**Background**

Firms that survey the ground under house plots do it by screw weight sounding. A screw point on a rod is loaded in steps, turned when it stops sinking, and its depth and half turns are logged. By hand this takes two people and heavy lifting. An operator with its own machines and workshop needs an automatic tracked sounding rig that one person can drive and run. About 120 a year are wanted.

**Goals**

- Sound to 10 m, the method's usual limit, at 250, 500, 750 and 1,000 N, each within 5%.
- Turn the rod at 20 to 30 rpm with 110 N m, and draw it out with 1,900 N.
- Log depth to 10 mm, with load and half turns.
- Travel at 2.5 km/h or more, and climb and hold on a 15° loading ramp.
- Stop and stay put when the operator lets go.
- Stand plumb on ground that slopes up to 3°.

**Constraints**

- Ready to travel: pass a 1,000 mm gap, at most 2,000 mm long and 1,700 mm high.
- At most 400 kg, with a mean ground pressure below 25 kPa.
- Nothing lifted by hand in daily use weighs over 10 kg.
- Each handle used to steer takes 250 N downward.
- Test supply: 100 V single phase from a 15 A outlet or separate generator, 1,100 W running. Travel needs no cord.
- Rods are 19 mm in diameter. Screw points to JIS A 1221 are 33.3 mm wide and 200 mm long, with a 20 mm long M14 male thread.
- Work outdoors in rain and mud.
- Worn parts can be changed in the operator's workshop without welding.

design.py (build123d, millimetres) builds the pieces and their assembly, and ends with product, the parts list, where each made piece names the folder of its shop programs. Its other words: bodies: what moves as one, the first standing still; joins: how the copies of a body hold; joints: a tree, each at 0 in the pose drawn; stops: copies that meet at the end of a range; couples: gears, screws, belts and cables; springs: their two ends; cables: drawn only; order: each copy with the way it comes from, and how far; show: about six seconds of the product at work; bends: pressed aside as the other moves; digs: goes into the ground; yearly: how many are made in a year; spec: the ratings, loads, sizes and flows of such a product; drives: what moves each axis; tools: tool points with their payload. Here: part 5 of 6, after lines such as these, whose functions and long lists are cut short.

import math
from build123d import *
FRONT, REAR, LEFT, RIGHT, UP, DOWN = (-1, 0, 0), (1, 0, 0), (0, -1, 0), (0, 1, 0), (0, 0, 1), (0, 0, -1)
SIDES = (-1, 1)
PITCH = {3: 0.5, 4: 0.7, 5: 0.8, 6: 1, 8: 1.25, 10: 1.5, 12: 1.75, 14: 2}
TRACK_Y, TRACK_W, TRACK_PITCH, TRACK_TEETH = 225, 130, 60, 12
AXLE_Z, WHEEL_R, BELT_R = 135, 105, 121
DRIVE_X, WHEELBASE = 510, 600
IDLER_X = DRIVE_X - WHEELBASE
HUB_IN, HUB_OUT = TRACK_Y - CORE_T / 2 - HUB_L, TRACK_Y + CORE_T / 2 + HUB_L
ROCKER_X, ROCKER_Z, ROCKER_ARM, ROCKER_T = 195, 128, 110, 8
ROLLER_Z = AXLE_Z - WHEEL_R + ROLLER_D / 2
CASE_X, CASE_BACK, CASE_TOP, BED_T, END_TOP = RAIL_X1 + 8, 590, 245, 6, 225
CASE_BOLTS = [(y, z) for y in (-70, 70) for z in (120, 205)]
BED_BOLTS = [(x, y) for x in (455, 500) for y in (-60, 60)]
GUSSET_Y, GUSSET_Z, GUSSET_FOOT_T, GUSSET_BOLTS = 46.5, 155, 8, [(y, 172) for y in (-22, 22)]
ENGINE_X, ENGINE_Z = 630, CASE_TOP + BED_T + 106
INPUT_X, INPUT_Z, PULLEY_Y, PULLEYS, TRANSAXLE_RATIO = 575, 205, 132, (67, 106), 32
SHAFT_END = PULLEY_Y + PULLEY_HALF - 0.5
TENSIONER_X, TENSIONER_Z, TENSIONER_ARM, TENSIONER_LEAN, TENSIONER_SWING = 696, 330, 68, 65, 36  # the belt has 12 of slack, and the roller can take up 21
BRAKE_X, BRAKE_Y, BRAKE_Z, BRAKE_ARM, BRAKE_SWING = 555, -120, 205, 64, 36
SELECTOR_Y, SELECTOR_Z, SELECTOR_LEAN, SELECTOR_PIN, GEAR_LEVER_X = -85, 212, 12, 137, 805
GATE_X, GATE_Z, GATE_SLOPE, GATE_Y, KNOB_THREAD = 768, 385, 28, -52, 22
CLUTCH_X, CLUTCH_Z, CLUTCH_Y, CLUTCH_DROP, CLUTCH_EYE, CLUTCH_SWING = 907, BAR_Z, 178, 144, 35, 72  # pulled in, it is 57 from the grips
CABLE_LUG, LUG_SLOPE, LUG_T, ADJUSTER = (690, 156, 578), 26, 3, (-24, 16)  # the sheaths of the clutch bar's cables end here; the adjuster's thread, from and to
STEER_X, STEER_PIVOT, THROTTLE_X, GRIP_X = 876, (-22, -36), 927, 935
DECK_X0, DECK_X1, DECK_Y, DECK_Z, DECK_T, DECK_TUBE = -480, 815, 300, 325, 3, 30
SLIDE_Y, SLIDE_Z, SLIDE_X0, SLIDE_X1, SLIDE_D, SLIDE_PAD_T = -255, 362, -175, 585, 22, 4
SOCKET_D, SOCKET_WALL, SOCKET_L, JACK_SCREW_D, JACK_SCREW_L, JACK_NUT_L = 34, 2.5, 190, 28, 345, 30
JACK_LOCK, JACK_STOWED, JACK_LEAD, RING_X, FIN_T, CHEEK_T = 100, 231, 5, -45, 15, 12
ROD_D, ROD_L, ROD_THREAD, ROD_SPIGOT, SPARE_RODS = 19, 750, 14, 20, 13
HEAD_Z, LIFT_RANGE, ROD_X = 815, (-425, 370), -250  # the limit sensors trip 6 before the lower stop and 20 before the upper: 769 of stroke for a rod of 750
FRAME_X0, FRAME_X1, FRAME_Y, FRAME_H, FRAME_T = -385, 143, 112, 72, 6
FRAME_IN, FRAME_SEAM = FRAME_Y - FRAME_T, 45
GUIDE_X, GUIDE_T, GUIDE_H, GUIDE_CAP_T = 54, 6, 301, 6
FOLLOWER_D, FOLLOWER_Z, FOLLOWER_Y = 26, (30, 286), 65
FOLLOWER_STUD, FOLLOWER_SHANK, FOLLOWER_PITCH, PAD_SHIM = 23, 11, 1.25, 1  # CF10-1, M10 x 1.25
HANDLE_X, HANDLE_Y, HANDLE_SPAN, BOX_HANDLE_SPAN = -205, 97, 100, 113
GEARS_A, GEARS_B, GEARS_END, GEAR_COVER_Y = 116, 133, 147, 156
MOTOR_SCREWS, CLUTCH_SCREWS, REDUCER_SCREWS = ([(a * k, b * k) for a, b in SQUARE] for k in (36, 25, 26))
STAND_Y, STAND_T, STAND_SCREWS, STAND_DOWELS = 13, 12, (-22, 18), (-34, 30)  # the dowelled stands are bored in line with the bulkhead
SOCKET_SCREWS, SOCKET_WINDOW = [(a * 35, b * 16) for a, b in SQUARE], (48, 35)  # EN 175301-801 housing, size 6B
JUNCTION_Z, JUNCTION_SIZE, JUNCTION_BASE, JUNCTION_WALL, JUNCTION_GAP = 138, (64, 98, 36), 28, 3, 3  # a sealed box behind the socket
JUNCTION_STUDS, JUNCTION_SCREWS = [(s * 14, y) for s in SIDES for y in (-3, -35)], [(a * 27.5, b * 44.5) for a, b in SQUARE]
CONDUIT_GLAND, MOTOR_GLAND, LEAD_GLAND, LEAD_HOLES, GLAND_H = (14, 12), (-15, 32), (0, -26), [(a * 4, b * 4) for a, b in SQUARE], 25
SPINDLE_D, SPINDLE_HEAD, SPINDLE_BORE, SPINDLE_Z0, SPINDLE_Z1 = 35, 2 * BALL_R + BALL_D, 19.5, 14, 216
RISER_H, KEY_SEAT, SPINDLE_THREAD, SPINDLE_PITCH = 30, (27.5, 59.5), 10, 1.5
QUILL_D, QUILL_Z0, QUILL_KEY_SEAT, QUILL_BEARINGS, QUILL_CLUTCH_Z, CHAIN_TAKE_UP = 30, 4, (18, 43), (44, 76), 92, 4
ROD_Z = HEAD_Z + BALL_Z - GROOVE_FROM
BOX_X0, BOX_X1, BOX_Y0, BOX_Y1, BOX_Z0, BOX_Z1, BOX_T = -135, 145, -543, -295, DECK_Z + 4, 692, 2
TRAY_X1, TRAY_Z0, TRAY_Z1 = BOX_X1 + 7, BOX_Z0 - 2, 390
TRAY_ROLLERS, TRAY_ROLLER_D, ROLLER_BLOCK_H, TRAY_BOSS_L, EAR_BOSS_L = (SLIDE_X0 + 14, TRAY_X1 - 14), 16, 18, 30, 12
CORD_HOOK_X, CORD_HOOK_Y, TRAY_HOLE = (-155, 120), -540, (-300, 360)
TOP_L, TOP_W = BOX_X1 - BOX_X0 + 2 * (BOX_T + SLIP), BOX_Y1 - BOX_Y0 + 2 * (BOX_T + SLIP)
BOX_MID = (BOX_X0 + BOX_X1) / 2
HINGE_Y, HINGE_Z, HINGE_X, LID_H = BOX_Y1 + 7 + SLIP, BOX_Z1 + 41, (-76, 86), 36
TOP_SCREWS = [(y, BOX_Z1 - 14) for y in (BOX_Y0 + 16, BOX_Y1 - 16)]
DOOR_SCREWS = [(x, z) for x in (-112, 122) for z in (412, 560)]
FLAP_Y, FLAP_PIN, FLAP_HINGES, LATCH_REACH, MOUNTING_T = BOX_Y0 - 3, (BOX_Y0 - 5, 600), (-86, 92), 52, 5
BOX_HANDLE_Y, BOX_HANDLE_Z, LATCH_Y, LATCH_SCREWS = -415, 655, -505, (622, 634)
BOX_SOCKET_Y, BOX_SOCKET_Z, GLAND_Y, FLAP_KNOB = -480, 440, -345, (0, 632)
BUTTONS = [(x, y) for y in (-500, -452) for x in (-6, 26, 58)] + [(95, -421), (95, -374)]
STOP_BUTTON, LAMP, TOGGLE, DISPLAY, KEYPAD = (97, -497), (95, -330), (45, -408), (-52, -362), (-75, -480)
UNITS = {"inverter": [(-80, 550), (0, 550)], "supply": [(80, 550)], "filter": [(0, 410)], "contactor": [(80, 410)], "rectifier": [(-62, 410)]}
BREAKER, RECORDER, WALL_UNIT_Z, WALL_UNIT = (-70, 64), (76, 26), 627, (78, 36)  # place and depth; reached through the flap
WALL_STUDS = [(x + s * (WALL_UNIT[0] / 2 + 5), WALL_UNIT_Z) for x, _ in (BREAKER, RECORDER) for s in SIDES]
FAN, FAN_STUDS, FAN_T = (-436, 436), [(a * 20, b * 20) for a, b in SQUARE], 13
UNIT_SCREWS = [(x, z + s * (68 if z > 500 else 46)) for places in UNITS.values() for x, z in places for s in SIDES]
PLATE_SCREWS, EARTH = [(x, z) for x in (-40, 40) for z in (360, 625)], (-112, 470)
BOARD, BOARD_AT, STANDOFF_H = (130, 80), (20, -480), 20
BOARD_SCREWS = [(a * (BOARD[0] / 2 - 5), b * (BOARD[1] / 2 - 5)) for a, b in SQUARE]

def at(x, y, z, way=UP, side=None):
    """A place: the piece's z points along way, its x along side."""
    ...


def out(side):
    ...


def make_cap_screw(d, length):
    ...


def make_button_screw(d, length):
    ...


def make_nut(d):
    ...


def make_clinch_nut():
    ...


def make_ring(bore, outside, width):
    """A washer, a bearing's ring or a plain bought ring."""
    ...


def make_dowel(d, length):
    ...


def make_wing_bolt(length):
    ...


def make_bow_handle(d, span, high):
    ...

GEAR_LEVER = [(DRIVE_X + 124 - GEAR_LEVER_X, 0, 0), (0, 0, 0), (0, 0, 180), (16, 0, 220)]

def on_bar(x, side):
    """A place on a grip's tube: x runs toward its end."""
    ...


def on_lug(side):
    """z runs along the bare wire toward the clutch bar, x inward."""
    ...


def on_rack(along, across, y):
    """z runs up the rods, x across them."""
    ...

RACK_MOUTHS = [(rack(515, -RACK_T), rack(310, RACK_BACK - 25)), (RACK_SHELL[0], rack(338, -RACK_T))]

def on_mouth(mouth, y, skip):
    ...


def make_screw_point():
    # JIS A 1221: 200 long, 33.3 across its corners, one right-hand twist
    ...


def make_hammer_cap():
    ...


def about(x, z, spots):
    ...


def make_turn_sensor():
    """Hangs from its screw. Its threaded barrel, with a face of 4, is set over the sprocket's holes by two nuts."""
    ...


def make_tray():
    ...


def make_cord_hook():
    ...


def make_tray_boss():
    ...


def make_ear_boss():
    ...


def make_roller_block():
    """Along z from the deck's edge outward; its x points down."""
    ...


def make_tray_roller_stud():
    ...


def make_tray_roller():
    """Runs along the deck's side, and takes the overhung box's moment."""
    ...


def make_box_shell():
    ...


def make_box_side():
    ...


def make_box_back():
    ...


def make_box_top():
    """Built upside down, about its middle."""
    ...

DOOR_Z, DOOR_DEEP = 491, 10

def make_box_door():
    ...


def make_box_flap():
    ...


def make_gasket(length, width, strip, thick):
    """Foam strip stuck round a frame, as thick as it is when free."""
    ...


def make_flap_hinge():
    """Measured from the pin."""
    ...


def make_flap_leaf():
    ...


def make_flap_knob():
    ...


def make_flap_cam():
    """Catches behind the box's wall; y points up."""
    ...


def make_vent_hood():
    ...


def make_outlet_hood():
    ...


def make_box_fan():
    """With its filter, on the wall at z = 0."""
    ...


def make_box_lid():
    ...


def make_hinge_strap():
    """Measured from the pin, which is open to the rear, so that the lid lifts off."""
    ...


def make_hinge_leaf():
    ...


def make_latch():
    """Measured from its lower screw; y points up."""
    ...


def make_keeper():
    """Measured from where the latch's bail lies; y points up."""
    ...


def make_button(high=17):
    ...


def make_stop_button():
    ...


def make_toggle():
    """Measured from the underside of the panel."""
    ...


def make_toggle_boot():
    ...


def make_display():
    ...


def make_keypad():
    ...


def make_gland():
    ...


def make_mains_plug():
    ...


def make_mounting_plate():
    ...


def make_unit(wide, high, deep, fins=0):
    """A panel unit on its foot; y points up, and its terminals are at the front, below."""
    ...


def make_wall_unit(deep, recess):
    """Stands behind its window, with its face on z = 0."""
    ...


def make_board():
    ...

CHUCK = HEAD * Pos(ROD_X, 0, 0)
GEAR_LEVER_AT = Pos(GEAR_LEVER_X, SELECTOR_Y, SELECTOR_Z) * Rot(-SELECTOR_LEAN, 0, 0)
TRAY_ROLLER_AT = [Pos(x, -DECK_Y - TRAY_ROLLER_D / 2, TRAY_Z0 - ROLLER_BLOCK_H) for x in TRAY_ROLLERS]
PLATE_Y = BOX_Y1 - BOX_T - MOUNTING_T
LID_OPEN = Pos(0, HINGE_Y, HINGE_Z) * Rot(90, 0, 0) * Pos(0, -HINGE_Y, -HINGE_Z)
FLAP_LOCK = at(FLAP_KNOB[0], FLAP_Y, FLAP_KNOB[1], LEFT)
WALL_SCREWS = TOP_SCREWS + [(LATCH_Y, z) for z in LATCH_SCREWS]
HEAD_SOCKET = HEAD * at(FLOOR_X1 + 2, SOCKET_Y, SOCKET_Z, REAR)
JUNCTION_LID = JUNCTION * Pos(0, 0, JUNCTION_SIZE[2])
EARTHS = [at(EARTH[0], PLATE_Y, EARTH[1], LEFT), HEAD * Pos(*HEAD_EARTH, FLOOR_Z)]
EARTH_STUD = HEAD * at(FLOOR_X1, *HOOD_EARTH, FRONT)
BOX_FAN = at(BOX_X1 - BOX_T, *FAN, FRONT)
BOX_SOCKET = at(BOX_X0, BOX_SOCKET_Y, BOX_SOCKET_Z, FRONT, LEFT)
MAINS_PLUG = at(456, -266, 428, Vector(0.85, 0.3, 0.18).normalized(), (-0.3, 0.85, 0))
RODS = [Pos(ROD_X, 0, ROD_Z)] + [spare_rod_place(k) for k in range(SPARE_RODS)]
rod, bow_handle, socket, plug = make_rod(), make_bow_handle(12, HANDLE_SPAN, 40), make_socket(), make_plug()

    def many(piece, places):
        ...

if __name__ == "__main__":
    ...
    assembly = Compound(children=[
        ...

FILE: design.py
        CHUCK * Pos(0, -76, FRAME_H) * make_turn_sensor(),  # Turn sensor-1
        CHUCK * at(0, -76, FRAME_H - 5, DOWN) * make_cap_screw(5, 12),  # Turn sensor screw-1
        *many(rod, RODS),  # Rod
        *many(make_dowel(ROD_THREAD, 2 * ROD_SPIGOT), [place * Pos(0, 0, ROD_L - ROD_SPIGOT) for place in RODS]),  # Rod stud
        Pos(ROD_X, 0, ROD_Z) * make_screw_point(),  # Screw point-1
        Pos(ROD_X, 0, ROD_Z + ROD_L) * make_hammer_cap(),  # Hammer cap-1

        Location() * make_tray(),  # Tray-1
        *many(make_cord_hook(), [Pos(x, CORD_HOOK_Y, TRAY_Z0) for x in CORD_HOOK_X]),  # Cord hook
        at(TRAY_X1 - 2, SLIDE_Y, SLIDE_Z, FRONT, UP) * make_tray_boss(),  # Tray boss-1
        at(SLIDE_X0 + 2, SLIDE_Y, SLIDE_Z, REAR, UP) * make_ear_boss(),  # Ear boss-1
        *many(make_ring(SLIDE_D + 0.1, 25.03, 10), [at(TRAY_X1 - 2 - TRAY_BOSS_L, SLIDE_Y, SLIDE_Z, REAR), at(SLIDE_X0 + 2 + EAR_BOSS_L, SLIDE_Y, SLIDE_Z, FRONT)]),  # Slide bush
        *many(make_roller_block(), [at(x, -DECK_Y, TRAY_Z0, LEFT, DOWN) for x in TRAY_ROLLERS]),  # Roller block
        *many(make_tray_roller_stud(), TRAY_ROLLER_AT),  # Tray roller stud
        *many(make_tray_roller(), TRAY_ROLLER_AT),  # Tray roller
        Pos(TRAY_X1 - 16, SLIDE_Y, SLIDE_Z + SLIDE_D / 2 + 16) * make_wing_bolt(16),  # Tray wing bolt-1
        Location() * make_box_shell(),  # Box shell-1
        Location() * make_box_side(),  # Box side-1
        Location() * make_box_back(),  # Box back-1
        at(BOX_MID, (BOX_Y0 + BOX_Y1) / 2, BOX_Z1, DOWN) * make_box_top(),  # Box top-1
        at(BOX_MID, (BOX_Y0 + BOX_Y1) / 2, BOX_Z1 - BOX_T, DOWN) * make_gasket(BOX_X1 - BOX_X0 - 1, BOX_Y1 - BOX_Y0 - 1, 6, 3),  # Top gasket-1
        *many(make_button_screw(4, 8), [at(x, y, z, way) for x, way in ((BOX_MID - TOP_L / 2, FRONT), (BOX_MID + TOP_L / 2, REAR)) for y, z in TOP_SCREWS]),  # Top screw
        at(BOX_MID, BOX_Y0 - DOOR_DEEP, DOOR_Z, RIGHT) * make_box_door(),  # Box door-1
        at(BOX_MID, BOX_Y0 - DOOR_DEEP + 1.5, 497, RIGHT) * make_gasket(224, 168, 8, 12),  # Door gasket-1
        *many(make_ring(4.3, 8, DOOR_DEEP - 1.5), [at(x, BOX_Y0, z, LEFT) for x, z in DOOR_SCREWS]),  # Door spacer
        *many(make_button_screw(4, 16), [at(x, BOX_Y0 - DOOR_DEEP, z, LEFT) for x, z in DOOR_SCREWS]),  # Door screw
        Location() * make_box_flap(),  # Box flap-1
        at(3, FLAP_Y + 1.5, WALL_UNIT_Z, RIGHT) * make_gasket(234, 46, 5, 2),  # Flap gasket-1
        *many(make_flap_hinge(), [Pos(x, *FLAP_PIN) for x in FLAP_HINGES]),  # Flap hinge
        *many(make_flap_leaf(), [Pos(x, *FLAP_PIN) for x in FLAP_HINGES]),  # Flap leaf
        FLAP_LOCK * make_flap_knob(),  # Flap knob-1
        FLAP_LOCK * make_flap_cam(),  # Flap cam-1
        *many(make_clinch_nut(), [*(place * at(x, y, -2, DOWN) for place in (HEAD_SOCKET, BOX_SOCKET) for x, y in SOCKET_SCREWS), *(at(x, y, z, way) for x, way in ((BOX_X0 + BOX_T, REAR), (BOX_X1 - BOX_T, FRONT)) for y, z in WALL_SCREWS), *(at(x, BOX_Y0 + BOX_T, z, RIGHT) for x, z in DOOR_SCREWS)]),  # Clinch nut
        at(BOX_X1 + 20, *FAN, FRONT, LEFT) * make_vent_hood(),  # Vent hood-1
        at(BOX_MID, BOX_Y1 + 10, 652, LEFT, FRONT) * make_outlet_hood(),  # Outlet hood-1
        BOX_FAN * make_box_fan(),  # Box fan-1
        *many(make_dowel(4, 20), [BOX_FAN * Pos(*spot, -BOX_T) for spot in FAN_STUDS]),  # Fan stud
        *many(make_dowel(4, 10), [at(x, BOX_Y0, z, RIGHT) for x, z in WALL_STUDS]),  # Wall stud
        *many(make_nut(4), [BOX_FAN * Pos(*spot, FAN_T) for spot in FAN_STUDS] + [at(x, BOX_Y0 + BOX_T + 3, z, RIGHT) for x, z in WALL_STUDS]),  # Stud nut
        *many(make_bow_handle(18, BOX_HANDLE_SPAN, 36), [at(x, BOX_HANDLE_Y, BOX_HANDLE_Z, way) for x, way in ((BOX_X0, FRONT), (BOX_X1, REAR))]),  # Box handle
        *many(make_cap_screw(6, 12), [at(x, BOX_HANDLE_Y + s * BOX_HANDLE_SPAN / 2, BOX_HANDLE_Z, way) for x, way in ((BOX_X0 + BOX_T, REAR), (BOX_X1 - BOX_T, FRONT)) for s in SIDES]),  # Box handle screw
        *many(make_latch(), [at(BOX_X0, LATCH_Y, LATCH_SCREWS[0], FRONT, LEFT), at(BOX_X1, LATCH_Y, LATCH_SCREWS[0], REAR)]),  # Latch
        *many(make_button_screw(4, 6), [at(x, LATCH_Y, z, way) for x, way in ((BOX_X0 - 2, FRONT), (BOX_X1 + 2, REAR)) for z in LATCH_SCREWS]),  # Latch screw
        at(BOX_MID, HINGE_Y + 5, HINGE_Z - 5 - TOP_W / 2, RIGHT) * make_box_lid(),  # Box lid-1

        *many(make_hinge_strap(), [Pos(x, HINGE_Y, HINGE_Z) for x in HINGE_X]),  # Hinge strap
        *many(make_hinge_leaf(), [Pos(x, HINGE_Y, HINGE_Z) for x in HINGE_X]),  # Hinge leaf
        *many(make_keeper(), [LID_OPEN * at(x, LATCH_Y, LATCH_SCREWS[0] + 28 + LATCH_REACH, way, out(way[0])) for x, way in ((BOX_MID - TOP_L / 2, FRONT), (BOX_MID + TOP_L / 2, REAR))]),  # Keeper
        *many(make_button(), [Pos(*spot, BOX_Z1) for spot in BUTTONS[3:]]),  # Green button
        *many(make_button(), [Pos(*spot, BOX_Z1) for spot in BUTTONS[:3]]),  # Amber button
        Pos(*LAMP, BOX_Z1) * make_button(11),  # Lamp-1
        Pos(*STOP_BUTTON, BOX_Z1) * make_stop_button(),  # Stop button-1
        *many(make_ring(22, 28, 6), [at(*spot, BOX_Z1 - BOX_T, DOWN) for spot in [*BUTTONS, LAMP, STOP_BUTTON]]),  # Button nut
        Pos(*TOGGLE, BOX_Z1 - BOX_T) * make_toggle(),  # Toggle switch-1
        Pos(*TOGGLE, BOX_Z1) * make_toggle_boot(),  # Toggle boot-1
        Pos(*DISPLAY, BOX_Z1) * make_display(),  # Display-1
        Pos(*KEYPAD, BOX_Z1) * make_keypad(),  # Keypad-1
        *many(make_gland(), [at(BOX_X0, GLAND_Y, BOX_SOCKET_Z, FRONT), JUNCTION_LID * Pos(*MOTOR_GLAND)]),  # Gland
        *many(make_ring(16, 22, 5), [at(BOX_X0 + BOX_T, GLAND_Y, BOX_SOCKET_Z, REAR), JUNCTION_LID * at(*MOTOR_GLAND, -JUNCTION_WALL, DOWN)]),  # Gland nut
        MAINS_PLUG * make_mains_plug(),  # Mains plug-1
        Location() * make_mounting_plate(),  # Mounting plate-1
        *many(make_button_screw(5, 8), [at(x, BOX_Y1, z, RIGHT) for x, z in PLATE_SCREWS]),  # Plate screw
        *many(make_unit(68, 124, 108, 8), [at(x, PLATE_Y, z, LEFT) for x, z in UNITS["inverter"]]),  # Inverter
        *many(make_unit(50, 124, 98), [at(x, PLATE_Y, z, LEFT) for x, z in UNITS["supply"]]),  # Power supply
        at(BREAKER[0], BOX_Y0 + BOX_T, WALL_UNIT_Z, RIGHT) * make_wall_unit(BREAKER[1], (40, 20)),  # Breaker-1
        at(RECORDER[0], BOX_Y0 + BOX_T, WALL_UNIT_Z, RIGHT) * make_wall_unit(RECORDER[1], (44, 4)),  # Recorder-1
        *many(make_unit(56, 80, 42), [at(x, PLATE_Y, z, LEFT) for x, z in UNITS["filter"]]),  # Noise filter
        *many(make_unit(45, 80, 82), [at(x, PLATE_Y, z, LEFT) for x, z in UNITS["contactor"]]),  # Contactor
        *many(make_unit(30, 80, 42), [at(x, PLATE_Y, z, LEFT) for x, z in UNITS["rectifier"]]),  # Brake rectifier
        *many(make_button_screw(4, 8), [at(x, PLATE_Y - 3.5, z, LEFT) for x, z in UNIT_SCREWS]),  # Unit screw
        *many(make_ring(4.3, 9, 3.5), [*EARTHS, EARTH_STUD]),  # Earth lug
        EARTH_STUD * Pos(0, 0, -2) * make_dowel(4, 10),  # Earth stud-1
        EARTH_STUD * Pos(0, 0, 3.5) * make_nut(4),  # Earth nut-1
        *many(make_button_screw(4, 8), [place * Pos(0, 0, 3.5) for place in EARTHS]),  # Earth screw
        *many(make_ring(3, 4.2, STANDOFF_H), [Pos(x, y, BOX_Z0) for x, y in about(*BOARD_AT, BOARD_SCREWS)]),  # Standoff
        Pos(*BOARD_AT, BOX_Z0 + STANDOFF_H) * make_board(),  # Board-1
        *many(make_cap_screw(3, 8), [Pos(x, y, BOX_Z0 + STANDOFF_H + 1.6) for x, y in about(*BOARD_AT, BOARD_SCREWS)]),  # Board screw
    ])


# The product

GREEN, WHITE, TEAL, GREY, ZINC, BLACK = "#96d47c paint", "#e9e7de paint", "#1d7480 paint", "#8f98a3 paint", "zinc steel", "blackened steel"
DARK, SILVER, RUBBER = "#3a3835 paint", "#a9abb2 paint", "black rubber"
S235, S355, DC01, C45, CRMO, IRON = "mild steel S235", "structural steel S355", "steel DC01", "steel C45", "alloy steel 42CrMo4", "cast iron"
MADE = {
    (S235, TEAL): "Lower rail, Upper rail, Rail bush, Post, Chassis tie, End plate, End stay, Axle boss, Engine bed, Bed gusset, Gusset foot, Cable stop, Bumper, Gear gate, Knee gusset, Cable lug, Tensioner post, Guard post, Guard collar",
    (S355, TEAL): "Handlebar, Handlebar foot",
    (DC01, TEAL): "Handlebar panel, Belt guard, Guard back",
    (S235, DARK): "Idler beam, Prong, Idler disc",
    (S355, DARK): "Idler stub, Tooth plate",
    (IRON, "#5d554c paint"): "Drive wheel half, Idler wheel half, Roller",
    (S235, GREY): "Rocker plate, Rocker tube, Clutch arm, Clutch tube, Corner lug, Side pad",
    (S235, ZINC): "Idler spacer, Roller collar, Idler washer, Axle washer, Shaft washer, Gear washer, Tensioner arm, Tensioner hub, Clutch bush, Follower boss, Motor spacer, Reducer stand, Bearing stand, Chain anchor, Chain take-up, Guard spacer",
    (S355, ZINC): "Rocker axle, Gear lever, Hook",
    (C45, ZINC): "Lock pin, Slide bar",
    (S235, WHITE): "Holder base, Holder upright, Holder tube, Holder bar, Holder strap, Deck plate, Rack foot, Cross tube, Bay tube, Clamp tube, Notch tube, Deck bush, Tie-down lug, Grab rail, Bracket pad, Slide bracket, "
                   "Base stop, Base clamp, Cheek, Ring post, Stow ring, Jack fin, Jack socket, Tray boss, Ear boss, Roller block, Cord hook",
    (S355, WHITE): "Side tube",
    (DC01, WHITE): "Deck hatch, Rack side, Rack shell, Rack divider, Rack back, Tray",
    (S235, GREEN): "Base tube, Eye boss, Base tie, Foot plate, Rod guide, Rod guide lug, Column plug, Column cap, Limit vane, Head stop, Chain strip, Frame side, Frame back, Nose, Chuck table, Guide cap, Weight, Trim weight, Weight handle, Bulkhead, Lift floor, Lift end plate, Hood block",
    (S235, "#9a9c98 paint"): "Hook block",
    (S355, GREEN): "Column, Guide",
    (S355, BLACK): "Column rail",
    (DC01, GREEN): "Chain guard, Chuck guard, Gear cover, Lift hood, Box shell, Box side, Box back, Box top, Box door, Box flap, Vent hood, Outlet hood, Box lid",
    (C45, "steel"): "Roller pin, Idler bush, Pinion, Idler gear, Input gear, Stopper gear, Transfer gear, Chuck sprocket, Motor sprocket, Quill, Bearing shim, Lift key, Chuck key",
    (C45, BLACK): "Chuck housing, Collar",
    (C45, "#a8813c paint"): "Hammer cap",
    (CRMO, BLACK): "Spindle, Lift sprocket",
    (CRMO, GREEN): "Sleeve",
    (CRMO, "#8a6a48 paint"): "Rod",
    ("aluminium 6061-T6", "aluminium"): "Motor riser, Mounting plate",
    ("phosphor bronze", "bronze"): "Rail pad",
    ("spring steel", "steel"): "Sleeve spring",
    ("FR4", "green"): "Board",
}
STANDARD = {
    "ISO4017 M6x16": "Holder bolt", "ISO4017 M8x20": "Bed bolt, Slide bolt, Axle boss bolt, Rod guide bolt", "ISO4017 M8x35": "Engine bolt", "ISO7089 M8": "Engine washer", "ISO4017 M8x50": "Clamp bolt", "ISO4017 M8x55": "Handlebar bolt", "ISO4017 M8x85": "Deck bolt, Take-up bolt",
    "ISO4017 M8x12": "Guard bolt", "ROD M8x35": "Guard stud", "STUD M4x12": "Junction stud", "ISO7380 M4x12": "Limit sensor screw",
    "ISO4017 M10x20": "Axle bolt, Roller bolt", "ISO4017 M10x25": "Transaxle bolt, Gusset bolt", "ISO4017 M12x30": "Column bolt", "ISO4017 M12x55": "Jack pivot",
    "ISO4017 M12x120": "Tension screw", "ISO4017 M6x45": "Clutch pivot", "ISO4032 M6": "Holder nut, Adjuster nut", "ISO4032 M8": "Handlebar nut, Deck nut, Clamp nut, Take-up nut", "ISO4032 M12": "Tension lock nut",
    "ISO7040 M6": "Clutch nut", "ISO7040 M8": "Engine nut, Chuck motor nut", "ISO7040 M12": "Jack pivot nut",
    "ISO4762 M3x8": "Guard screw, Board screw", "ISO4762 M4x10": "Encoder screw", "ISO4762 M5x12": "Turn sensor screw",
    "ISO4762 M5x16": "Anchor screw", "ISO4762 M6x12": "Box handle screw", "ISO4762 M8x16": "Rack screw", "ISO4762 M6x16": "Housing screw", "ISO4762 M6x20": "Pad screw, Handle screw, Stand screw",
    "ISO4762 M8x65": "Chuck motor screw", "ISO7380 M4x6": "Latch screw", "ISO7380 M4x8": "Unit screw, Earth screw, Cover screw, Hood screw, Socket screw, Top screw",
    "ISO7380 M4x16": "End plate screw, Door screw, Junction screw", "ISO7380 M5x8": "Plate screw", "ISO7380 M5x12": "Gear screw", "ISO7380 M6x12": "Cover handle screw", "ISO7380 M8x16": "Shaft screw",
    "ISO7380 M6x20": "Idler gear screw", "ISO10642 M8x25": "Trim screw", "CLINCH M4": "Clinch nut", "ISO10642 M6x25": "Reducer screw", "ISO10642 M6x16": "Bulkhead screw", "ISO2338 6x28": "Tensioner stop", "ISO2338 6x36": "Wheel dowel",
    "ISO2338 5x16": "Stand dowel", "ISO2338 4x26": "Collar pin", "BALL 12": "Ball", "STUD M4x10": "Earth stud, Wall stud", "STUD M4x20": "Fan stud", "ISO4032 M4": "Earth nut, Stud nut, Hatch nut, Junction nut", "ISO7380 M4x10": "Hatch screw", "STANDOFF M3x20": "Standoff", "GLAND M16": "Gland",
    "BEARING 6201": "Gear bearing outer ring, Gear bearing inner ring",  # all ball bearings are sealed on both sides
    "BEARING 6004": "Idler bearing outer ring, Idler bearing inner ring, Roller bearing outer ring, Roller bearing inner ring, Sprocket bearing outer ring, Sprocket bearing inner ring",
}


def thread(d, a, b, male=False, pitch=None):
    return {"male": male, "d": d, "pitch": pitch or PITCH[d], "from": a, "to": b}


def axial(d, a, b, male=False, pitch=None):
    return [thread(d, (0, 0, a), (0, 0, b), male, pitch)]


def bought(name, finish, grams, threads=(), material="steel"):
    return {"bought": name, "finish": finish, "grams": grams, "material": material, **({"threads": list(threads)} if threads else {})}


ENGINE_UNIT = "four-stroke petrol motor GX120, 2.6 kW at 3600 rpm, recoil start"
TRANSAXLE = "crawler transaxle gearbox 32:1, two forward gears and reverse, steering clutches, and a spring-applied drum brake with its release arm"
LIFT_MOTOR = "permanent-magnet brake gear motor 400 W 200 V three-phase, 2.25 N m, 10:1, spring-applied brake 90 V DC 0.2 A"
CHUCK_MOTOR = "permanent-magnet gear motor 400 W 200 V three-phase, 2.25 N m, 40:1"
CLUTCH, REDUCER = "powder clutch 6 N m, 24 V 0.8 A", "flat planetary reducer 7:1, size 90, 160 N m rated, 260 N m peak: gear set without bearings, splined shaft"
JACK, STEERING, HINGE = "galvanised screw jack Tr28 x 5 with handle nut", "steering lever with clamp bracket for 25.4 bar", "weld-on lift-off strap hinge 34"
CONNECTOR = "rectangular connector size 6B with 24-pole crimp insert (DD), 250 V 10 A, IP65: bulkhead socket with cover and latch, and hooded plug"
ENCODER = "hollow-shaft encoder with clamp ring, 1000 pulses, 24 V, IP65"
HANDLE_THREADS = lambda span: [thread(6, (s * span / 2, 0, 0), (s * span / 2, 0, 14)) for s in SIDES]
BOUGHT = {
    "Track": bought("rubber track 130 x 60 x 32 with steel cores", RUBBER, 6500, material="rubber"),
    "Transaxle": bought(TRANSAXLE, "aluminium", 7000, [thread(10, (CASE_X - DRIVE_X, y, z - AXLE_Z), (CASE_X - DRIVE_X + 22, y, z - AXLE_Z)) for y, z in CASE_BOLTS]
                        + [thread(10, (CASE_BACK - DRIVE_X, y, z - AXLE_Z), (CASE_BACK - DRIVE_X - 21, y, z - AXLE_Z)) for y, z in GUSSET_BOLTS]
                        + [thread(8, (x - DRIVE_X, y, CASE_TOP - AXLE_Z), (x - DRIVE_X, y, CASE_TOP - AXLE_Z - 18)) for x, y in BED_BOLTS], "aluminium"),
    "Drive axle": bought(TRANSAXLE, "steel", 2000, axial(10, HUB_OUT - 0.5, HUB_OUT - 22)),
    "Input shaft": bought(TRANSAXLE, "steel", 550, axial(8, SHAFT_END, SHAFT_END - 16)),
    "Brake arm": bought(TRANSAXLE, ZINC, 90), "Selector shaft": bought(TRANSAXLE, "steel", 80), "Selector pin": bought("spring pin ISO 8752 4x18", BLACK, 1.2),
    "Engine": bought(ENGINE_UNIT, "aluminium", 8600, material="aluminium"),
    "Crankshaft": bought(ENGINE_UNIT, "steel", 600, axial(8, SHAFT_END, SHAFT_END - 16)),
    "Fan cover": bought(ENGINE_UNIT, "#b3202e paint", 1200), "Starter grip": bought(ENGINE_UNIT, "black plastic", 30, material="PP"),
    "Fuel tank": bought(ENGINE_UNIT, "#efeee8 paint", 1200), "Air cleaner": bought(ENGINE_UNIT, "black plastic", 600, material="PP"), "Muffler": bought(ENGINE_UNIT, "#222224 paint", 900),
    "Engine pulley": bought("V-pulley A 67, bore 18", BLACK, 330), "Input pulley": bought("V-pulley A 106, bore 18", BLACK, 880),
    "V-belt": bought("V-belt A 24, pitch length 610", RUBBER, 73, material="rubber"),
    "Rocker bush": bought("self-lubricating flanged polymer bush 25 x 28 x 21", "dark grey plastic", 5, material="PA6-GF30"),
    "Tension roller": bought("belt idler roller 40 x 17 on an M8 stud", ZINC, 135, axial(8, 0, -5, True)),
    "Tensioner pivot": bought("shoulder screw 10 x 16, M8", BLACK, 24, axial(8, -16, -27, True)),
    "Return spring": bought("torsion spring 1.6 x 25, 5 coils, axial legs, fitted wound up 90 degrees to 0.3 N m", ZINC, 6, material="spring steel"),
    "Gear knob": bought("lever knob M10", "black plastic", 25, axial(10, -18, 1), "bakelite"),
    "Grip": bought("handlebar grip 25.4 x 120", RUBBER, 55, material="rubber"),
    "Lever bracket": bought(STEERING, "#26262a paint", 110), "Steering lever": bought(STEERING, "#26262a paint", 120),
    "Throttle": bought("throttle lever with clamp for 25.4 bar", "#3c3c40 paint", 90),
    "Tension nut": bought("weld nut DIN 929 M12", DARK, 14, axial(12, 0, 10.8)), "Levelling nut": bought("weld nut DIN 929 M12", GREEN, 14, axial(12, 0, 10.8)),
    "Ring nut": bought("weld nut DIN 929 M8", WHITE, 6, axial(8, 0, 6.8)),
    "Ring wing bolt": bought("wing bolt DIN 316 M8x12", ZINC, 22, axial(8, 0, -12, True)), "Tray wing bolt": bought("wing bolt DIN 316 M8x16", ZINC, 24, axial(8, 0, -16, True)),
    "Pin clip": bought("R-clip DIN 11024, wire 2, for a 10 pin", ZINC, 2.5, material="spring steel") | {"flexible": True},
    "Eye bolt": bought("eye bolt DIN 580 M8", ZINC, 60, axial(8, 0, -13, True)),
    "Jack screw": bought(JACK, ZINC, 1500, axial(JACK_SCREW_D, 8, JACK_SCREW_L, True, JACK_LEAD)), "Jack nut": bought(JACK, ZINC, 330, axial(JACK_SCREW_D, 0, JACK_NUT_L, pitch=JACK_LEAD)),
    "Long edge trim": bought("clip-on edge trim for 2 mm sheet, 215 long", RUBBER, 18, material="PVC"), "Short edge trim": bought("clip-on edge trim for 2 mm sheet, 105 long", RUBBER, 9, material="PVC"),
    "Mouth trim": bought("clip-on edge trim for 2 mm sheet, 62 long", RUBBER, 5, material="PVC"),
    "Cable adjuster": bought("hollow Bowden cable adjuster M6 x 40", ZINC, 12, axial(6, *ADJUSTER[::-1], True)), "Cable tie": bought("cable tie 4.8 x 120", "black plastic", 1, material="PA6") | {"flexible": True},
    "Chain pin": bought("connecting link ISO 606 10A, 21.8 kN: two hardened 5.08 pins riveted in their plate", BLACK, 11),
    "Link plate": bought("loose plate of a connecting link ISO 606 10A", BLACK, 5), "Link clip": bought("spring clip of a connecting link ISO 606 10A", BLACK, 1, material="spring steel") | {"flexible": True},
    "Lift chain": bought("roller chain ISO 606 10A, 57 pitches, as a rack", BLACK, 950), "Chuck chain": bought("roller chain ISO 606 08B, 46 links", BLACK, 400),
    "Cam follower": bought("cam follower CF10-1, 26 x 12, M10 x 1.25 stud", "steel", 60, axial(10, FOLLOWER_SHANK, FOLLOWER_STUD, True, FOLLOWER_PITCH)),
    "Follower screw": bought("socket cap screw ISO 12474 M10 x 1.25 x 16, 12.9", BLACK, 21, axial(10, 0, -16, True, FOLLOWER_PITCH)),
    "Pad shim": bought("laminated peel shim 6.6 x 26 x 1", "brass", 4, material="brass"),
    "Levelling screw": bought("knurled-head screw M12x100, yellow zinc", "#d9c060 paint", 160, axial(12, 0, -100, True)),
    "Block knob": bought("knob screw M6x16", "#d9b028 plastic", 14, axial(6, 0, -16, True)),
    "Flap knob": bought("turn latch knob with friction washer, M5", "chrome", 10, axial(5, -1.7, -8.5, True)), "Flap cam": bought("cam for a turn latch, M5", ZINC, 7, axial(5, -1.7, -8)),
    "Head handle": bought("bow handle 12 x 100, M6", "chrome", 130, HANDLE_THREADS(HANDLE_SPAN)),
    "Box handle": bought("bow handle 18 x 113, M6", "aluminium", 110, HANDLE_THREADS(BOX_HANDLE_SPAN), "aluminium"),
    "Lift motor": bought(LIFT_MOTOR, SILVER, 8200, [thread(6, (x, FRAME_IN, z), (x, 94, z)) for x, z in MOTOR_SCREWS], "aluminium"),
    "Lift motor shaft": bought(LIFT_MOTOR, "steel", 300, axial(5, GEARS_END - 0.5, GEARS_END - 14)),
    "Powder clutch": bought(CLUTCH, BLACK, 1700, [thread(6, (x, y, FRAME_IN), (x, y, 94)) for x, y in CLUTCH_SCREWS]),
    "Clutch input": bought(CLUTCH, "steel", 300), "Clutch output": bought(CLUTCH, "steel", 400, axial(5, GEARS_END - 0.5, GEARS_END - 14)),
    "Reducer": bought(REDUCER, BLACK, 1400, [thread(6, (x, y, STAND_Y + STAND_T), (x, y, STAND_Y + STAND_T + 15)) for x, y in REDUCER_SCREWS]),
    "Reducer sun": bought(REDUCER, "steel", 50), "Reducer shaft": bought(REDUCER, "steel", 480),
    "Encoder": bought(ENCODER, "black plastic", 120, material="aluminium"), "Encoder hub": bought(ENCODER, "steel", 50),
    "Lift one-way clutch": bought("one-way clutch CSK20P, 50 N m rated, 100 N m peak", "steel", 110), "Chuck one-way clutch": bought("one-way clutch CSK25P, 85 N m rated, 170 N m peak", "steel", 140),
    "Limit sensor": bought("flat inductive proximity sensor 24 V, 8 mm range", "#d9b028 plastic", 15, material="PBT-GF30"),
    "Buffer": bought("rubber buffer 25 x 8 on an M6 stud", RUBBER, 11, axial(6, 0, -6, True)),
    "Turn sensor": bought("inductive proximity sensor M5 on its bracket, 24 V, 1.5 mm range", "steel", 35),
    "Socket": bought(CONNECTOR, "#8c8c94 paint", 190, material="aluminium"),
    "Socket cap": bought("dust cap for the connector, on a cord", "#8c8c94 paint", 25, material="PA6"), "Grommet": bought("sleeve grommet 8 x 12 x 2, 20 long", RUBBER, 3, material="rubber"),
    "Junction box": bought("die-cast junction box 64 x 98 x 36, IP66, with cut-outs to order", "grey paint", 105, [thread(4, (x, y, JUNCTION_BASE), (x, y, JUNCTION_BASE - 12)) for x, y in JUNCTION_SCREWS], "aluminium"),
    "Junction lid": bought("lid with seal for a die-cast junction box 64 x 98, with holes to order", "grey paint", 60, material="aluminium"), "Junction spacer": bought("spacer 4.3 x 8 x 3", ZINC, 0.8),
    "Conduit gland": bought("conduit gland M20 x 1.5 for 18 conduit, IP66", "black plastic", 9, axial(20, 0, -8, True, 1.5), "PA6"),
    "Lead gland": bought("cable gland M20 x 1.5 with a four-hole seal, IP66", "grey plastic", 11, axial(20, 0, -8, True, 1.5), "PA6"),
    "Large gland nut": bought("gland lock nut M20 x 1.5", "grey plastic", 2, axial(20, 0, 5, pitch=1.5), "PA6"),
    "Conduit clamp": bought("weld-on conduit clamp 18", ZINC, 60), "Guide pad": bought("self-adhesive rubber pad 34 x 3", RUBBER, 3, material="rubber"),
    "Window plug": bought("rectangular blanking grommet 56 x 38 x 1.5", RUBBER, 11, material="rubber"), "Strap knob": bought("knurled thumb screw DIN 464 M6x16", ZINC, 45, axial(6, 0, -16, True)),
    "Plug": bought(CONNECTOR, "#8c8c94 paint", 260, material="aluminium"),
    **{f"{shaft} bearing {ring} ring": bought("ball bearing 6907-2RS, 35 x 55 x 10", "steel", grams) for shaft in ("Spindle", "Quill") for ring, grams in (("outer", 50), ("inner", 25))},
    **{f"Reducer bearing {ring} ring": bought("ball bearing 6906-2RS, 30 x 47 x 9", "steel", grams) for ring, grams in (("outer", 33), ("inner", 16))},
    "Thrust bearing housing washer": bought("thrust ball bearing 51107, 35 x 52 x 12", "steel", 35), "Thrust bearing shaft washer": bought("thrust ball bearing 51107, 35 x 52 x 12", "steel", 45),
    "Collar ring": bought("O-ring 44 x 3.5 NBR, drawn stretched 5% in its groove", RUBBER, 1.7, material="rubber"),
    "Spindle key": bought("parallel key DIN 6885 A 10x8x32", "steel", 19), "Lock nut": bought("self-locking shaft nut KMK7, M35 x 1.5", BLACK, 75, axial(SPINDLE_D, 0, 9, pitch=SPINDLE_PITCH)),
    "Quill key": bought("parallel key DIN 6885 A 8x7x25", "steel", 10), "Quill nut": bought("self-locking shaft nut KMK6, M30 x 1.5", BLACK, 55, axial(QUILL_D, 0, 9, pitch=SPINDLE_PITCH)),
    "Chuck motor": bought(CHUCK_MOTOR, SILVER, 8400, material="aluminium"), "Chuck motor shaft": bought(CHUCK_MOTOR, "steel", 370),
    "Rod stud": bought("stud DIN 976 M14x40, 10.9", BLACK, 40, axial(ROD_THREAD, 0, 2 * ROD_SPIGOT, True)),
    "Screw point": bought("screw point JIS A 1221, M14", "steel", 450, axial(ROD_THREAD, 0, ROD_SPIGOT, True)),
    "Flap hinge": bought("small weld-on hinge 28", GREEN, 5), "Flap leaf": bought("small weld-on hinge 28", GREEN, 5), "Hinge strap": bought(HINGE, GREEN, 40), "Hinge leaf": bought(HINGE, GREEN, 25),
    "Idler gear washer": bought("large washer ISO 7093 M6", ZINC, 3), "Door spacer": bought("spacer 4.3 x 8 x 8.5", ZINC, 2),
    "Latch": bought("toggle latch 60", "stainless steel", 30, material="stainless steel"), "Keeper": bought("weld-on keeper for a toggle latch", GREEN, 8),
    "Green button": bought("push button 22 mm with rubber cap, 24 V", "#6f8a5c plastic", 30, axial(22, 0, -40, True, 1), "PA6"),
    "Amber button": bought("push button 22 mm with rubber cap, 24 V", "#d6b27c plastic", 30, axial(22, 0, -40, True, 1), "PA6"),
    "Lamp": bought("pilot lamp 22 mm, 24 V 0.5 W", "white plastic", 20, axial(22, 0, -40, True, 1), "PC"),
    "Stop button": bought("emergency stop button 22 mm, 2 NC, 250 V 6 A", "#e04a30 plastic", 50, axial(22, 0, -40, True, 1), "PA6"),
    "Toggle switch": bought("toggle switch M12, 24 V", "black plastic", 20, axial(12, 0, 9, True, 1), "PA6"), "Toggle boot": bought("sealing boot with nut M12 x 1", RUBBER, 5, axial(12, 0, 8, pitch=1), "brass"),
    "Button nut": bought("ring nut M22 x 1", "black plastic", 2, axial(22, 0, 6, pitch=1), "PA6"), "Gland nut": bought("gland lock nut M16 x 1.5", "grey plastic", 2, axial(16, 0, 5, pitch=1.5), "PA6"),
    "Display": bought("graphic LCD panel with self-adhesive gasket, serial, 5 V 1 W", "#23272a plastic", 180, material="PC"), "Keypad": bought("self-adhesive membrane keypad 4 x 5", "#55575c plastic", 25, material="PC"),
    "Mains plug": bought("mains plug in its extension socket, 125 V 15 A", "#c9cdc2 plastic", 130, material="PVC"),
    "Inverter": bought("inverter 400 W, 100 V single-phase in, 200 V 2.5 A three-phase out, vector control for permanent-magnet motors, with brake relay", "#34363a plastic", 900, material="PC-ABS V0"),
    "Brake rectifier": bought("brake rectifier with fuse and varistor, 100 V AC to 90 V DC 1 A", "black plastic", 70, material="PBT-GF30 V0"),
    "Power supply": bought("power supply 100 V to 24 V 2.1 A", "aluminium", 350, material="aluminium"), "Breaker": bought("front-mounted earth-leakage breaker 2-pole 20 A 30 mA", "grey plastic", 220, material="PBT-GF30 V0"),
    "Recorder": bought("panel data recorder with clock and memory card slot, serial, 5 V 0.5 W", "#34363a plastic", 110, material="PC-ABS V0"),
    "Box fan": bought("fan 50 x 50 with filter and guard, 24 V 1.5 W", "black plastic", 30, material="PBT-GF30 V0"),
    **{f"{name} gasket": bought(f"self-adhesive EPDM foam strip {size}", RUBBER, grams, material="foam") for name, size, grams in (("Top", "6 x 3", 3), ("Door", "8 x 12", 10), ("Flap", "5 x 2", 1), ("Junction", "6 x 4.5", 1))},
    "Slide bush": bought("PTFE-lined bush 22 x 25 x 10", "steel", 8),
    "Tray roller": bought("cam follower CF6, 16 x 11, M6 stud", "steel", 10), "Tray roller stud": bought("cam follower CF6, 16 x 11, M6 stud", "steel", 9, axial(6, 8, 16, True)),
    "Earth lug": bought("tinned earth ring terminal M4 with toothed washer", ZINC, 1.3, material="brass"), "Noise filter": bought("mains filter 250 V 20 A", "steel", 300), "Contactor": bought("contactor 20 A with a hold-in contact, coil 24 V", "grey plastic", 330, material="PBT-GF30 V0"),
}
PIECES = {name: {"folder": name.lower().replace(" ", "_").replace("-", "_"), "material": material, "finish": finish} for (material, finish), names in MADE.items() for name in names.split(", ")}
PIECES |= {name: {"bought": size} for size, names in STANDARD.items() for name in names.split(", ")} | BOUGHT
PIECES["Spindle"]["threads"] = axial(SPINDLE_D, SPINDLE_Z0, SPINDLE_Z0 + SPINDLE_THREAD, True, SPINDLE_PITCH)
PIECES["Quill"]["threads"] = axial(QUILL_D, QUILL_Z0, QUILL_Z0 + SPINDLE_THREAD, True, SPINDLE_PITCH)
PIECES["Follower boss"]["threads"] = axial(10, FOLLOWER_SHANK, FRAME_IN - GUIDE_T - FOLLOWER_Y, pitch=FOLLOWER_PITCH)
PIECES["Rod"]["threads"] = axial(ROD_THREAD, ROD_L, ROD_L - ROD_SPIGOT - 4) + axial(ROD_THREAD, 0, ROD_SPIGOT + 4)
PIECES["Gear lever"]["threads"] = [thread(10, GEAR_LEVER[-1], tuple(Vector(GEAR_LEVER[-1]) + (Vector(GEAR_LEVER[-2]) - Vector(GEAR_LEVER[-1])).normalized() * KNOB_THREAD), True)]
PIECES["Hammer cap"]["threads"] = axial(ROD_THREAD, 0, ROD_SPIGOT + 4)


def c(*names):
    """Copies by name: "Post 1-4" is Post-1 to Post-4, "Post 2" is Post-2, "Post" is Post-1."""
    found = []
    for name in names:
        piece, _, numbers = name.rpartition(" ")
        if not numbers[0].isdigit():
            piece, numbers = name, "1"
        first, _, last = numbers.partition("-")
        found += [f"{piece}-{k}" for k in range(int(first), int(last or first) + 1)]
    return found


def join(kind, one, *others):
    return [[c(one)[0], other, kind] for other in c(*others)]


def put(names, way=None, travel=60, **more):
    copies = [names] if names.startswith("@") else c(*names.split(", "))
    return {"put": copies, **({"from": tuple(way), "travel": travel} if way else {}), **more}


def group(name, steps, way=None, travel=60, **more):
    return [{"group": name, "steps": steps}, put("@" + name, way, travel, **more)]


def hinge(name, on, moves, place, axis, **more):
    return {"name": name, "type": "hinge", "on": on, "moves": moves, "at": tuple(place), "axis": tuple(axis), **more}


bodies = {"carrier": []}
joins, joints, stops, couples, bends, order = [], [], [], [], [], []
SIDE_NAMES = {-1: "left", 1: "right"}

# Carrier. Welds are MIG fillets; screws on the carrier and on shafts, and the rods' studs, are set with thread locker.
# The idler beam slides on its prongs, 30 back to change a track and 9 forward to tension it; the track's pull holds it on its locked screws, so it counts as chassis
for n, s in enumerate(SIDES, 1):
    side, a, b = SIDE_NAMES[s], 2 * n - 1, 2 * n
    joins += join("weld", f"Lower rail {n}", f"Post {a}-{b}", "Chassis tie", "End plate", f"Axle boss {n}") + join("weld", f"Upper rail {n}", f"Post {a}-{b}", f"Rail bush {4 * n - 3}-{4 * n}")
    joins += join("weld", f"End stay {n}", "End plate", f"Post {b}", f"Lower rail {n}") + join("weld", f"Bed gusset {n}", "Engine bed", "Gusset foot")
    joins += join("weld", "Idler beam", f"Prong {n}", f"Idler stub {n}", f"Tension nut {n}") + join("weld", f"Rocker tube {n}", f"Rocker plate {a}-{b}")
    for k in (a, b):
        joins += join("press", f"Idler wheel half {k}", f"Idler bearing outer ring {k}", f"Wheel dowel {a}-{b}") + join("press", f"Idler disc {n}", f"Wheel dowel {k}")
        joins += join("press", f"Wheel dowel {k + 4}", f"Drive wheel half {a}-{b}", f"Tooth plate {n}")
    joins += join("weld", "Handlebar", f"Handlebar foot {n}", f"Knee gusset {n}", f"Cable lug {n}") + join("tie", "Handlebar", f"Cable tie {a}-{b}") + join("clamp", "Handlebar", f"Lever bracket {n}") + join("press", "Handlebar", f"Grip {n}")
    joins += join("weld", f"Holder upright {n}", "Holder base", "Holder tube", "Holder bar") + join("weld", "Clutch tube", f"Clutch arm {n}")
    bodies[f"{side} drive wheel"] = c(f"Drive axle {n}", f"Drive wheel half {a}-{b}", f"Tooth plate {n}", f"Wheel dowel {a + 4}-{b + 4}", f"Axle washer {n}", f"Axle bolt {n}")
    bodies[f"{side} idler"] = c(f"Idler wheel half {a}-{b}", f"Idler disc {n}", f"Wheel dowel {a}-{b}", f"Idler bearing outer ring {a}-{b}")
    bodies[f"{side} rocker"] = c(f"Rocker plate {a}-{b}", f"Rocker tube {n}", f"Rocker bush {a}-{b}", f"Roller pin {a}-{b}",
                                 *(f"Roller {piece} {4 * n - 3}-{4 * n}" for piece in ("bolt", "collar", "bearing inner ring")))
    bodies[f"{side} steering lever"] = c(f"Steering lever {n}")
    lever = on_bar(STEER_X, s) * at(STEER_PIVOT[0], 0, STEER_PIVOT[1], LEFT)
    joints += [hinge(f"{side} track", "carrier", f"{side} drive wheel", (DRIVE_X, s * TRACK_Y, AXLE_Z), LEFT),
               hinge(f"{side} idler", "carrier", f"{side} idler", (IDLER_X, s * TRACK_Y, AXLE_Z), LEFT),
               hinge(f"{side} rocker", "carrier", f"{side} rocker", (ROCKER_X, s * TRACK_Y, ROCKER_Z), LEFT, range=[-8, 8]),
               hinge(f"{side} steering", "carrier", f"{side} steering lever", lever.position, lever.z_axis.direction, range=[0, 22], holds_by="hand")]
    couples += [{"follows": f"{side} idler", "drive": f"{side} track", "between": c(f"Idler disc {n}", f"Tooth plate {n}"), "belt": f"Track-{n}"}]
    for k, e in zip((a, b), SIDES):
        bodies[f"roller {k}"] = c(f"Roller {k}", f"Roller bearing outer ring {2 * k - 1}-{2 * k}")
        joins += join("press", f"Roller {k}", f"Roller bearing outer ring {2 * k - 1}-{2 * k}") + join("press", f"Rocker tube {n}", f"Rocker bush {k}")
        joints += [hinge(f"roller {k}", f"{side} rocker", f"roller {k}", (ROCKER_X + e * ROCKER_ARM, s * TRACK_Y, ROLLER_Z), LEFT)]
joins += join("weld", "Engine bed", "Bumper", "Gear gate", "Tensioner post", "Guard post", "Cable stop") + join("press", "Tensioner post", "Tensioner stop") + join("weld", "Tensioner arm", "Tensioner hub") + join("weld", "Handlebar", "Handlebar panel") + join("clamp", "Handlebar", "Throttle") + join("press", "Gear lever", "Selector pin")
bodies |= {"input shaft": c("Input shaft", "Input pulley", "Shaft washer 2", "Shaft screw 2"), "crankshaft": c("Crankshaft", "Engine pulley", "Shaft washer 1", "Shaft screw 1"),
           "tensioner": c("Tensioner arm", "Tensioner hub", "Tension roller"), "clutch bar": c("Clutch arm 1-2", "Clutch tube"), "brake arm": c("Brake arm"), "gear lever": c("Gear lever", "Gear knob", "Selector shaft", "Selector pin")}
joints += [hinge("input shaft", "carrier", "input shaft", (INPUT_X, PULLEY_Y, INPUT_Z), LEFT), hinge("crankshaft", "carrier", "crankshaft", (ENGINE_X, PULLEY_Y, ENGINE_Z), LEFT),
           hinge("clutch bar", "carrier", "clutch bar", (CLUTCH_X, 0, CLUTCH_Z), LEFT, range=[0, CLUTCH_SWING], holds_by="hand"),  # let go, the belt slackens and the brake sets
           hinge("brake arm", "carrier", "brake arm", (BRAKE_X, BRAKE_Y, BRAKE_Z), RIGHT, range=[0, BRAKE_SWING]),
           hinge("tensioner", "carrier", "tensioner", (TENSIONER_X, 108, TENSIONER_Z), RIGHT, range=[0, TENSIONER_SWING]),
           hinge("gear lever", "carrier", "gear lever", (DRIVE_X + 110, SELECTOR_Y, SELECTOR_Z), REAR, range=[-10, 10], holds_by=c("Selector shaft", "Transaxle"))]  # the transaxle's own detent
couples += [{"follows": "input shaft", "drive": "right track", "ratio": -TRANSAXLE_RATIO, "between": c("Input shaft", "Drive axle 2"), "unit": True},
            {"follows": "left track", "drive": "input shaft", "ratio": -1 / TRANSAXLE_RATIO, "between": c("Drive axle 1", "Input shaft"), "unit": True},  # in top gear with both steering clutches in; a lever frees its side's track
            {"follows": "crankshaft", "drive": "input shaft", "between": c("Engine pulley", "Input pulley"), "belt": "V-belt-1"},  # it grips only while the roller presses it
            {"follows": "tensioner", "drive": "clutch bar", "ratio": TENSIONER_SWING / CLUTCH_SWING, "cable": True},  # the bar pulls 40, the arm takes 24 to 31, and the cable's spring the rest
            {"follows": "brake arm", "drive": "clutch bar", "ratio": BRAKE_SWING / CLUTCH_SWING, "cable": True}]
stops += [{"joint": "tensioner", "at": 0, "between": c("Tensioner arm", "Tensioner stop")}]

order += [put("Lower rail 1-2"), put("Chassis tie", DOWN), put("End plate", REAR), put("Axle boss 1-2", DOWN), put("Post 1-4", UP), put("End stay 1-2", UP), put("Upper rail 1-2", UP),
          put("Rail bush 1-2, Rail bush 5-6", UP), put("Rail bush 3-4", LEFT), put("Rail bush 7-8", RIGHT),
          put("Rocker axle", LEFT, 600), put("Axle boss bolt 1-2", FRONT, 30)]
order += group("handlebar", [put("Handlebar"), put("Handlebar foot 1-2", DOWN), put("Knee gusset 1-2", DOWN), put("Cable lug 1", RIGHT), put("Cable lug 2", LEFT), put("Handlebar panel", UP)], UP, 100)
order += [put("Handlebar bolt 1-2", LEFT), put("Handlebar bolt 3-4", RIGHT), put("Handlebar nut 1-2", RIGHT, 20), put("Handlebar nut 3-4", LEFT, 20)]
order += [put("Transaxle, Drive axle 1-2, Input shaft, Selector shaft, Brake arm", REAR, 200), put("Transaxle bolt 1-4", FRONT, 30)]
order += group("idler beam", [put("Idler beam"), put("Prong 1-2", REAR), put("Tension nut 1-2", REAR), put("Idler stub 1", LEFT), put("Idler stub 2", RIGHT)], FRONT, 150)
order += [step for n in (1, 2) for step in group(f"tension screw {n}", [put(f"Tension screw {n}"), put(f"Tension lock nut {n}", REAR, 120)], FRONT, 130)]
order += group("engine", [put("Engine bed"), put("Bumper", DOWN), put("Bed gusset 1-2", DOWN), put("Gusset foot", FRONT), put("Gear gate", UP), put("Tensioner post, Guard post, Cable stop", UP), put("Tensioner stop", RIGHT, 30),
                          put("Engine, Crankshaft, Fan cover, Starter grip, Fuel tank, Air cleaner, Muffler", UP, 200),
                          put("Engine washer 1-4", DOWN), put("Engine bolt 1-4", DOWN), put("Engine nut 1-2", path=[(0, 0, 14), (-30, 0, 0)]), 
                          put("Engine nut 3", path=[(0, 0, 14), (24, 0, 0), (0, 60, 0), (80, 0, 0)]), put("Engine nut 4", path=[(0, 0, 14), (100, 0, 0)]),
                          put("Gear lever", path=[tuple(Vector(*move).rotate(Axis.X, -SELECTOR_LEAN)) for move in ((0, 0, -20), (-10, 0, -30), (0, 0, -190))])], REAR, 500)
order += [put("Bed bolt 1-4", UP, 22), put("Gusset bolt 1-2", REAR, 30), put("Return spring", RIGHT, 20)]

order += group("tensioner", [put("Tensioner arm"), put("Tensioner hub", LEFT)], RIGHT) + [put("Tensioner pivot", RIGHT, 30), put("Selector pin", -GEAR_LEVER_AT.y_axis.direction, 20), put("Gear knob", (GEAR_LEVER_AT * at(0, 0, 0, (16, 0, 40), RIGHT)).z_axis.direction)]
order += [put("Guard stud 1-2", RIGHT), put("Guard collar 1-2", RIGHT), put("Guard back", RIGHT, 120), put("Tension roller", RIGHT, 120), put("Engine pulley, Input pulley", RIGHT), put("Shaft washer 1-2", RIGHT), put("Shaft screw 1-2", RIGHT),
          put("Guard spacer 1-2", RIGHT), put("V-belt", in_place="wound")]
for n, s in enumerate(SIDES, 1):
    side, a, b, way = SIDE_NAMES[s], 2 * n - 1, 2 * n, out(s)
    order += group(f"{side} drive wheel", [put(f"Drive wheel half {a}"), put(f"Wheel dowel {a + 4}-{b + 4}", way), put(f"Tooth plate {n}", way), put(f"Drive wheel half {b}", way)], way, 110)
    order += [put(f"Axle washer {n}", way), put(f"Axle bolt {n}", way)]
    order += group(f"{side} idler", [put(f"Idler wheel half {a}"), put(f"Idler bearing outer ring {a}, Idler bearing inner ring {a}", out(-s)), put(f"Wheel dowel {a}-{b}", way), put(f"Idler disc {n}", way),
                                     put(f"Idler spacer {n}", way, 90), put(f"Idler wheel half {b}", way), put(f"Idler bearing outer ring {b}, Idler bearing inner ring {b}", way)], way, 110)
    order += [put(f"Idler washer {n}", way), put(f"Axle bolt {n + 2}", way)]
    order += [{"group": f"roller {k}", "steps": [put(f"Roller {k}"), put(f"Roller pin {k}", way, 110), *(
        step for j, end in ((2 * k - 1, LEFT), (2 * k, RIGHT)) for step in (put(f"Roller bearing outer ring {j}, Roller bearing inner ring {j}", end), put(f"Roller collar {j}", end)))]} for k in (a, b)]
    order += group(f"{side} rocker", [put(f"Rocker tube {n}"), put(f"Rocker plate {a}", out(-s)), put(f"Rocker plate {b}", way), put(f"Rocker bush {a}", out(-s)), put(f"Rocker bush {b}", way), put(f"@roller {a}", DOWN, 100), put(f"@roller {b}", DOWN, 100),
                                      put(f"Roller bolt {4 * n - 3}-{4 * n - 2}", out(-s)), put(f"Roller bolt {4 * n - 1}-{4 * n}", way)], way, 160)
    order += [put(f"Axle washer {n + 2}", way), put(f"Axle bolt {n + 4}", way), put(f"Track {n}", in_place="wound")]
order += group("holder", [put("Holder base"), put("Holder upright 1-2", UP), put("Holder tube", FRONT), put("Holder bar", UP)], UP) + [put("Holder bolt 1-4", UP, 20), put("Holder nut 1-4", DOWN, 80)]
order += [put("Holder strap", UP), put("Holder bolt 5, Strap knob", UP, 20), put("Holder nut 5-6", DOWN, 15)]
for n, s in enumerate(SIDES, 1):
    way = on_bar(0, s).x_axis.direction
    order += [put(f"Lever bracket {n}, Steering lever {n}", way, 260), *([put("Throttle", way, 170)] if s > 0 else []), put(f"Grip {n}", way, 130)]
    wire = on_lug(s).z_axis.direction
    order += group(f"adjuster {n}", [put(f"Cable adjuster {n}"), put(f"Adjuster nut {2 * n - 1}", wire, 30)], -wire, 25) + [put(f"Adjuster nut {2 * n}", wire, 20), put(f"Cable tie {2 * n - 1}-{2 * n}", in_place="tied")]
order += group("clutch bar", [put("Clutch tube"), put("Clutch arm 1", LEFT), put("Clutch arm 2", RIGHT), put("Clutch bush 1", RIGHT), put("Clutch bush 2", LEFT)], DOWN, 40)
order += [put("Clutch pivot 1", RIGHT, 50), put("Clutch pivot 2", LEFT, 50), put("Clutch nut 1", LEFT, 20), put("Clutch nut 2", RIGHT, 20)]

# Deck, jacks and rack
joins += join("weld", "Deck plate", "Side tube 1-2", "Cross tube 1-2", "Bay tube 1-2", "Clamp tube 1-2", "Notch tube 1-2", "Grab rail", "Bracket pad 1-2", "Base stop 1-2")
joins += join("weld", "Rack shell", "Rack side 1-2", "Rack foot") + join("weld", "Rack foot", "Rack side 1-2") + join("weld", "Rack divider", "Rack side 1-2") + join("weld", "Rack back", "Rack side 1-2") + join("clamp", "Rack back", "Mouth trim")
for n in (1, 2):
    joins += join("weld", f"Cross tube {n}", f"Deck bush {2 * n - 1}-{2 * n}") + join("weld", f"Clamp tube {n}", f"Deck bush {n + 4}") + join("weld", f"Bracket pad {n}", f"Slide bracket {n}")
    joins += join("weld", f"Side tube {n}", "Cross tube 1-2", f"Tie-down lug {n}", f"Tie-down lug {n + 2}") + join("clamp", f"Rack side {n}", f"Long edge trim {n}", f"Short edge trim {n}")
joins += [pair for k in range(2, SPARE_RODS + 2) for pair in join("rests", f"Rod {k}", "Rack shell", "Rack divider" if k < 5 else f"Rod {k - 3}")]
deck = [put("Deck plate"), put("Cross tube 1-2", DOWN), put("Side tube 1-2", DOWN), put("Bay tube 1-2, Clamp tube 1-2, Notch tube 1-2", DOWN), put("Deck bush 1-6", DOWN), put("Grab rail, Bracket pad 1-2, Base stop 1-2", UP), put("Slide bracket 1-2", UP),
        put("Cheek 1-8", UP, 120), put("Ring post 1-4", UP), put("Stow ring 1-4", UP), put("Ring nut 1-4", UP), put("Tie-down lug 1-4", UP, 150),
        put("Deck hatch", UP), put("Hatch screw 1-4", UP, 15), put("Hatch nut 1-4", DOWN, 15)]
deck += group("rack", [put("Rack side 1"), put("Rack shell", RIGHT), put("Rack foot", RIGHT, 70), put("Rack divider", RIGHT, 70), put("Rack back", RIGHT, 70), put("Rack side 2", RIGHT),
                       put("Long edge trim 1-2", on_mouth(RACK_MOUTHS[0], 0, 0).z_axis.direction, 20), put("Short edge trim 1-2", on_mouth(RACK_MOUTHS[1], 0, 0).z_axis.direction, 20),
                       put("Mouth trim", on_rack(0, 0, 0).z_axis.direction, 20)], UP) + [put("Rack screw 1-2", DOWN)]
jacks = []
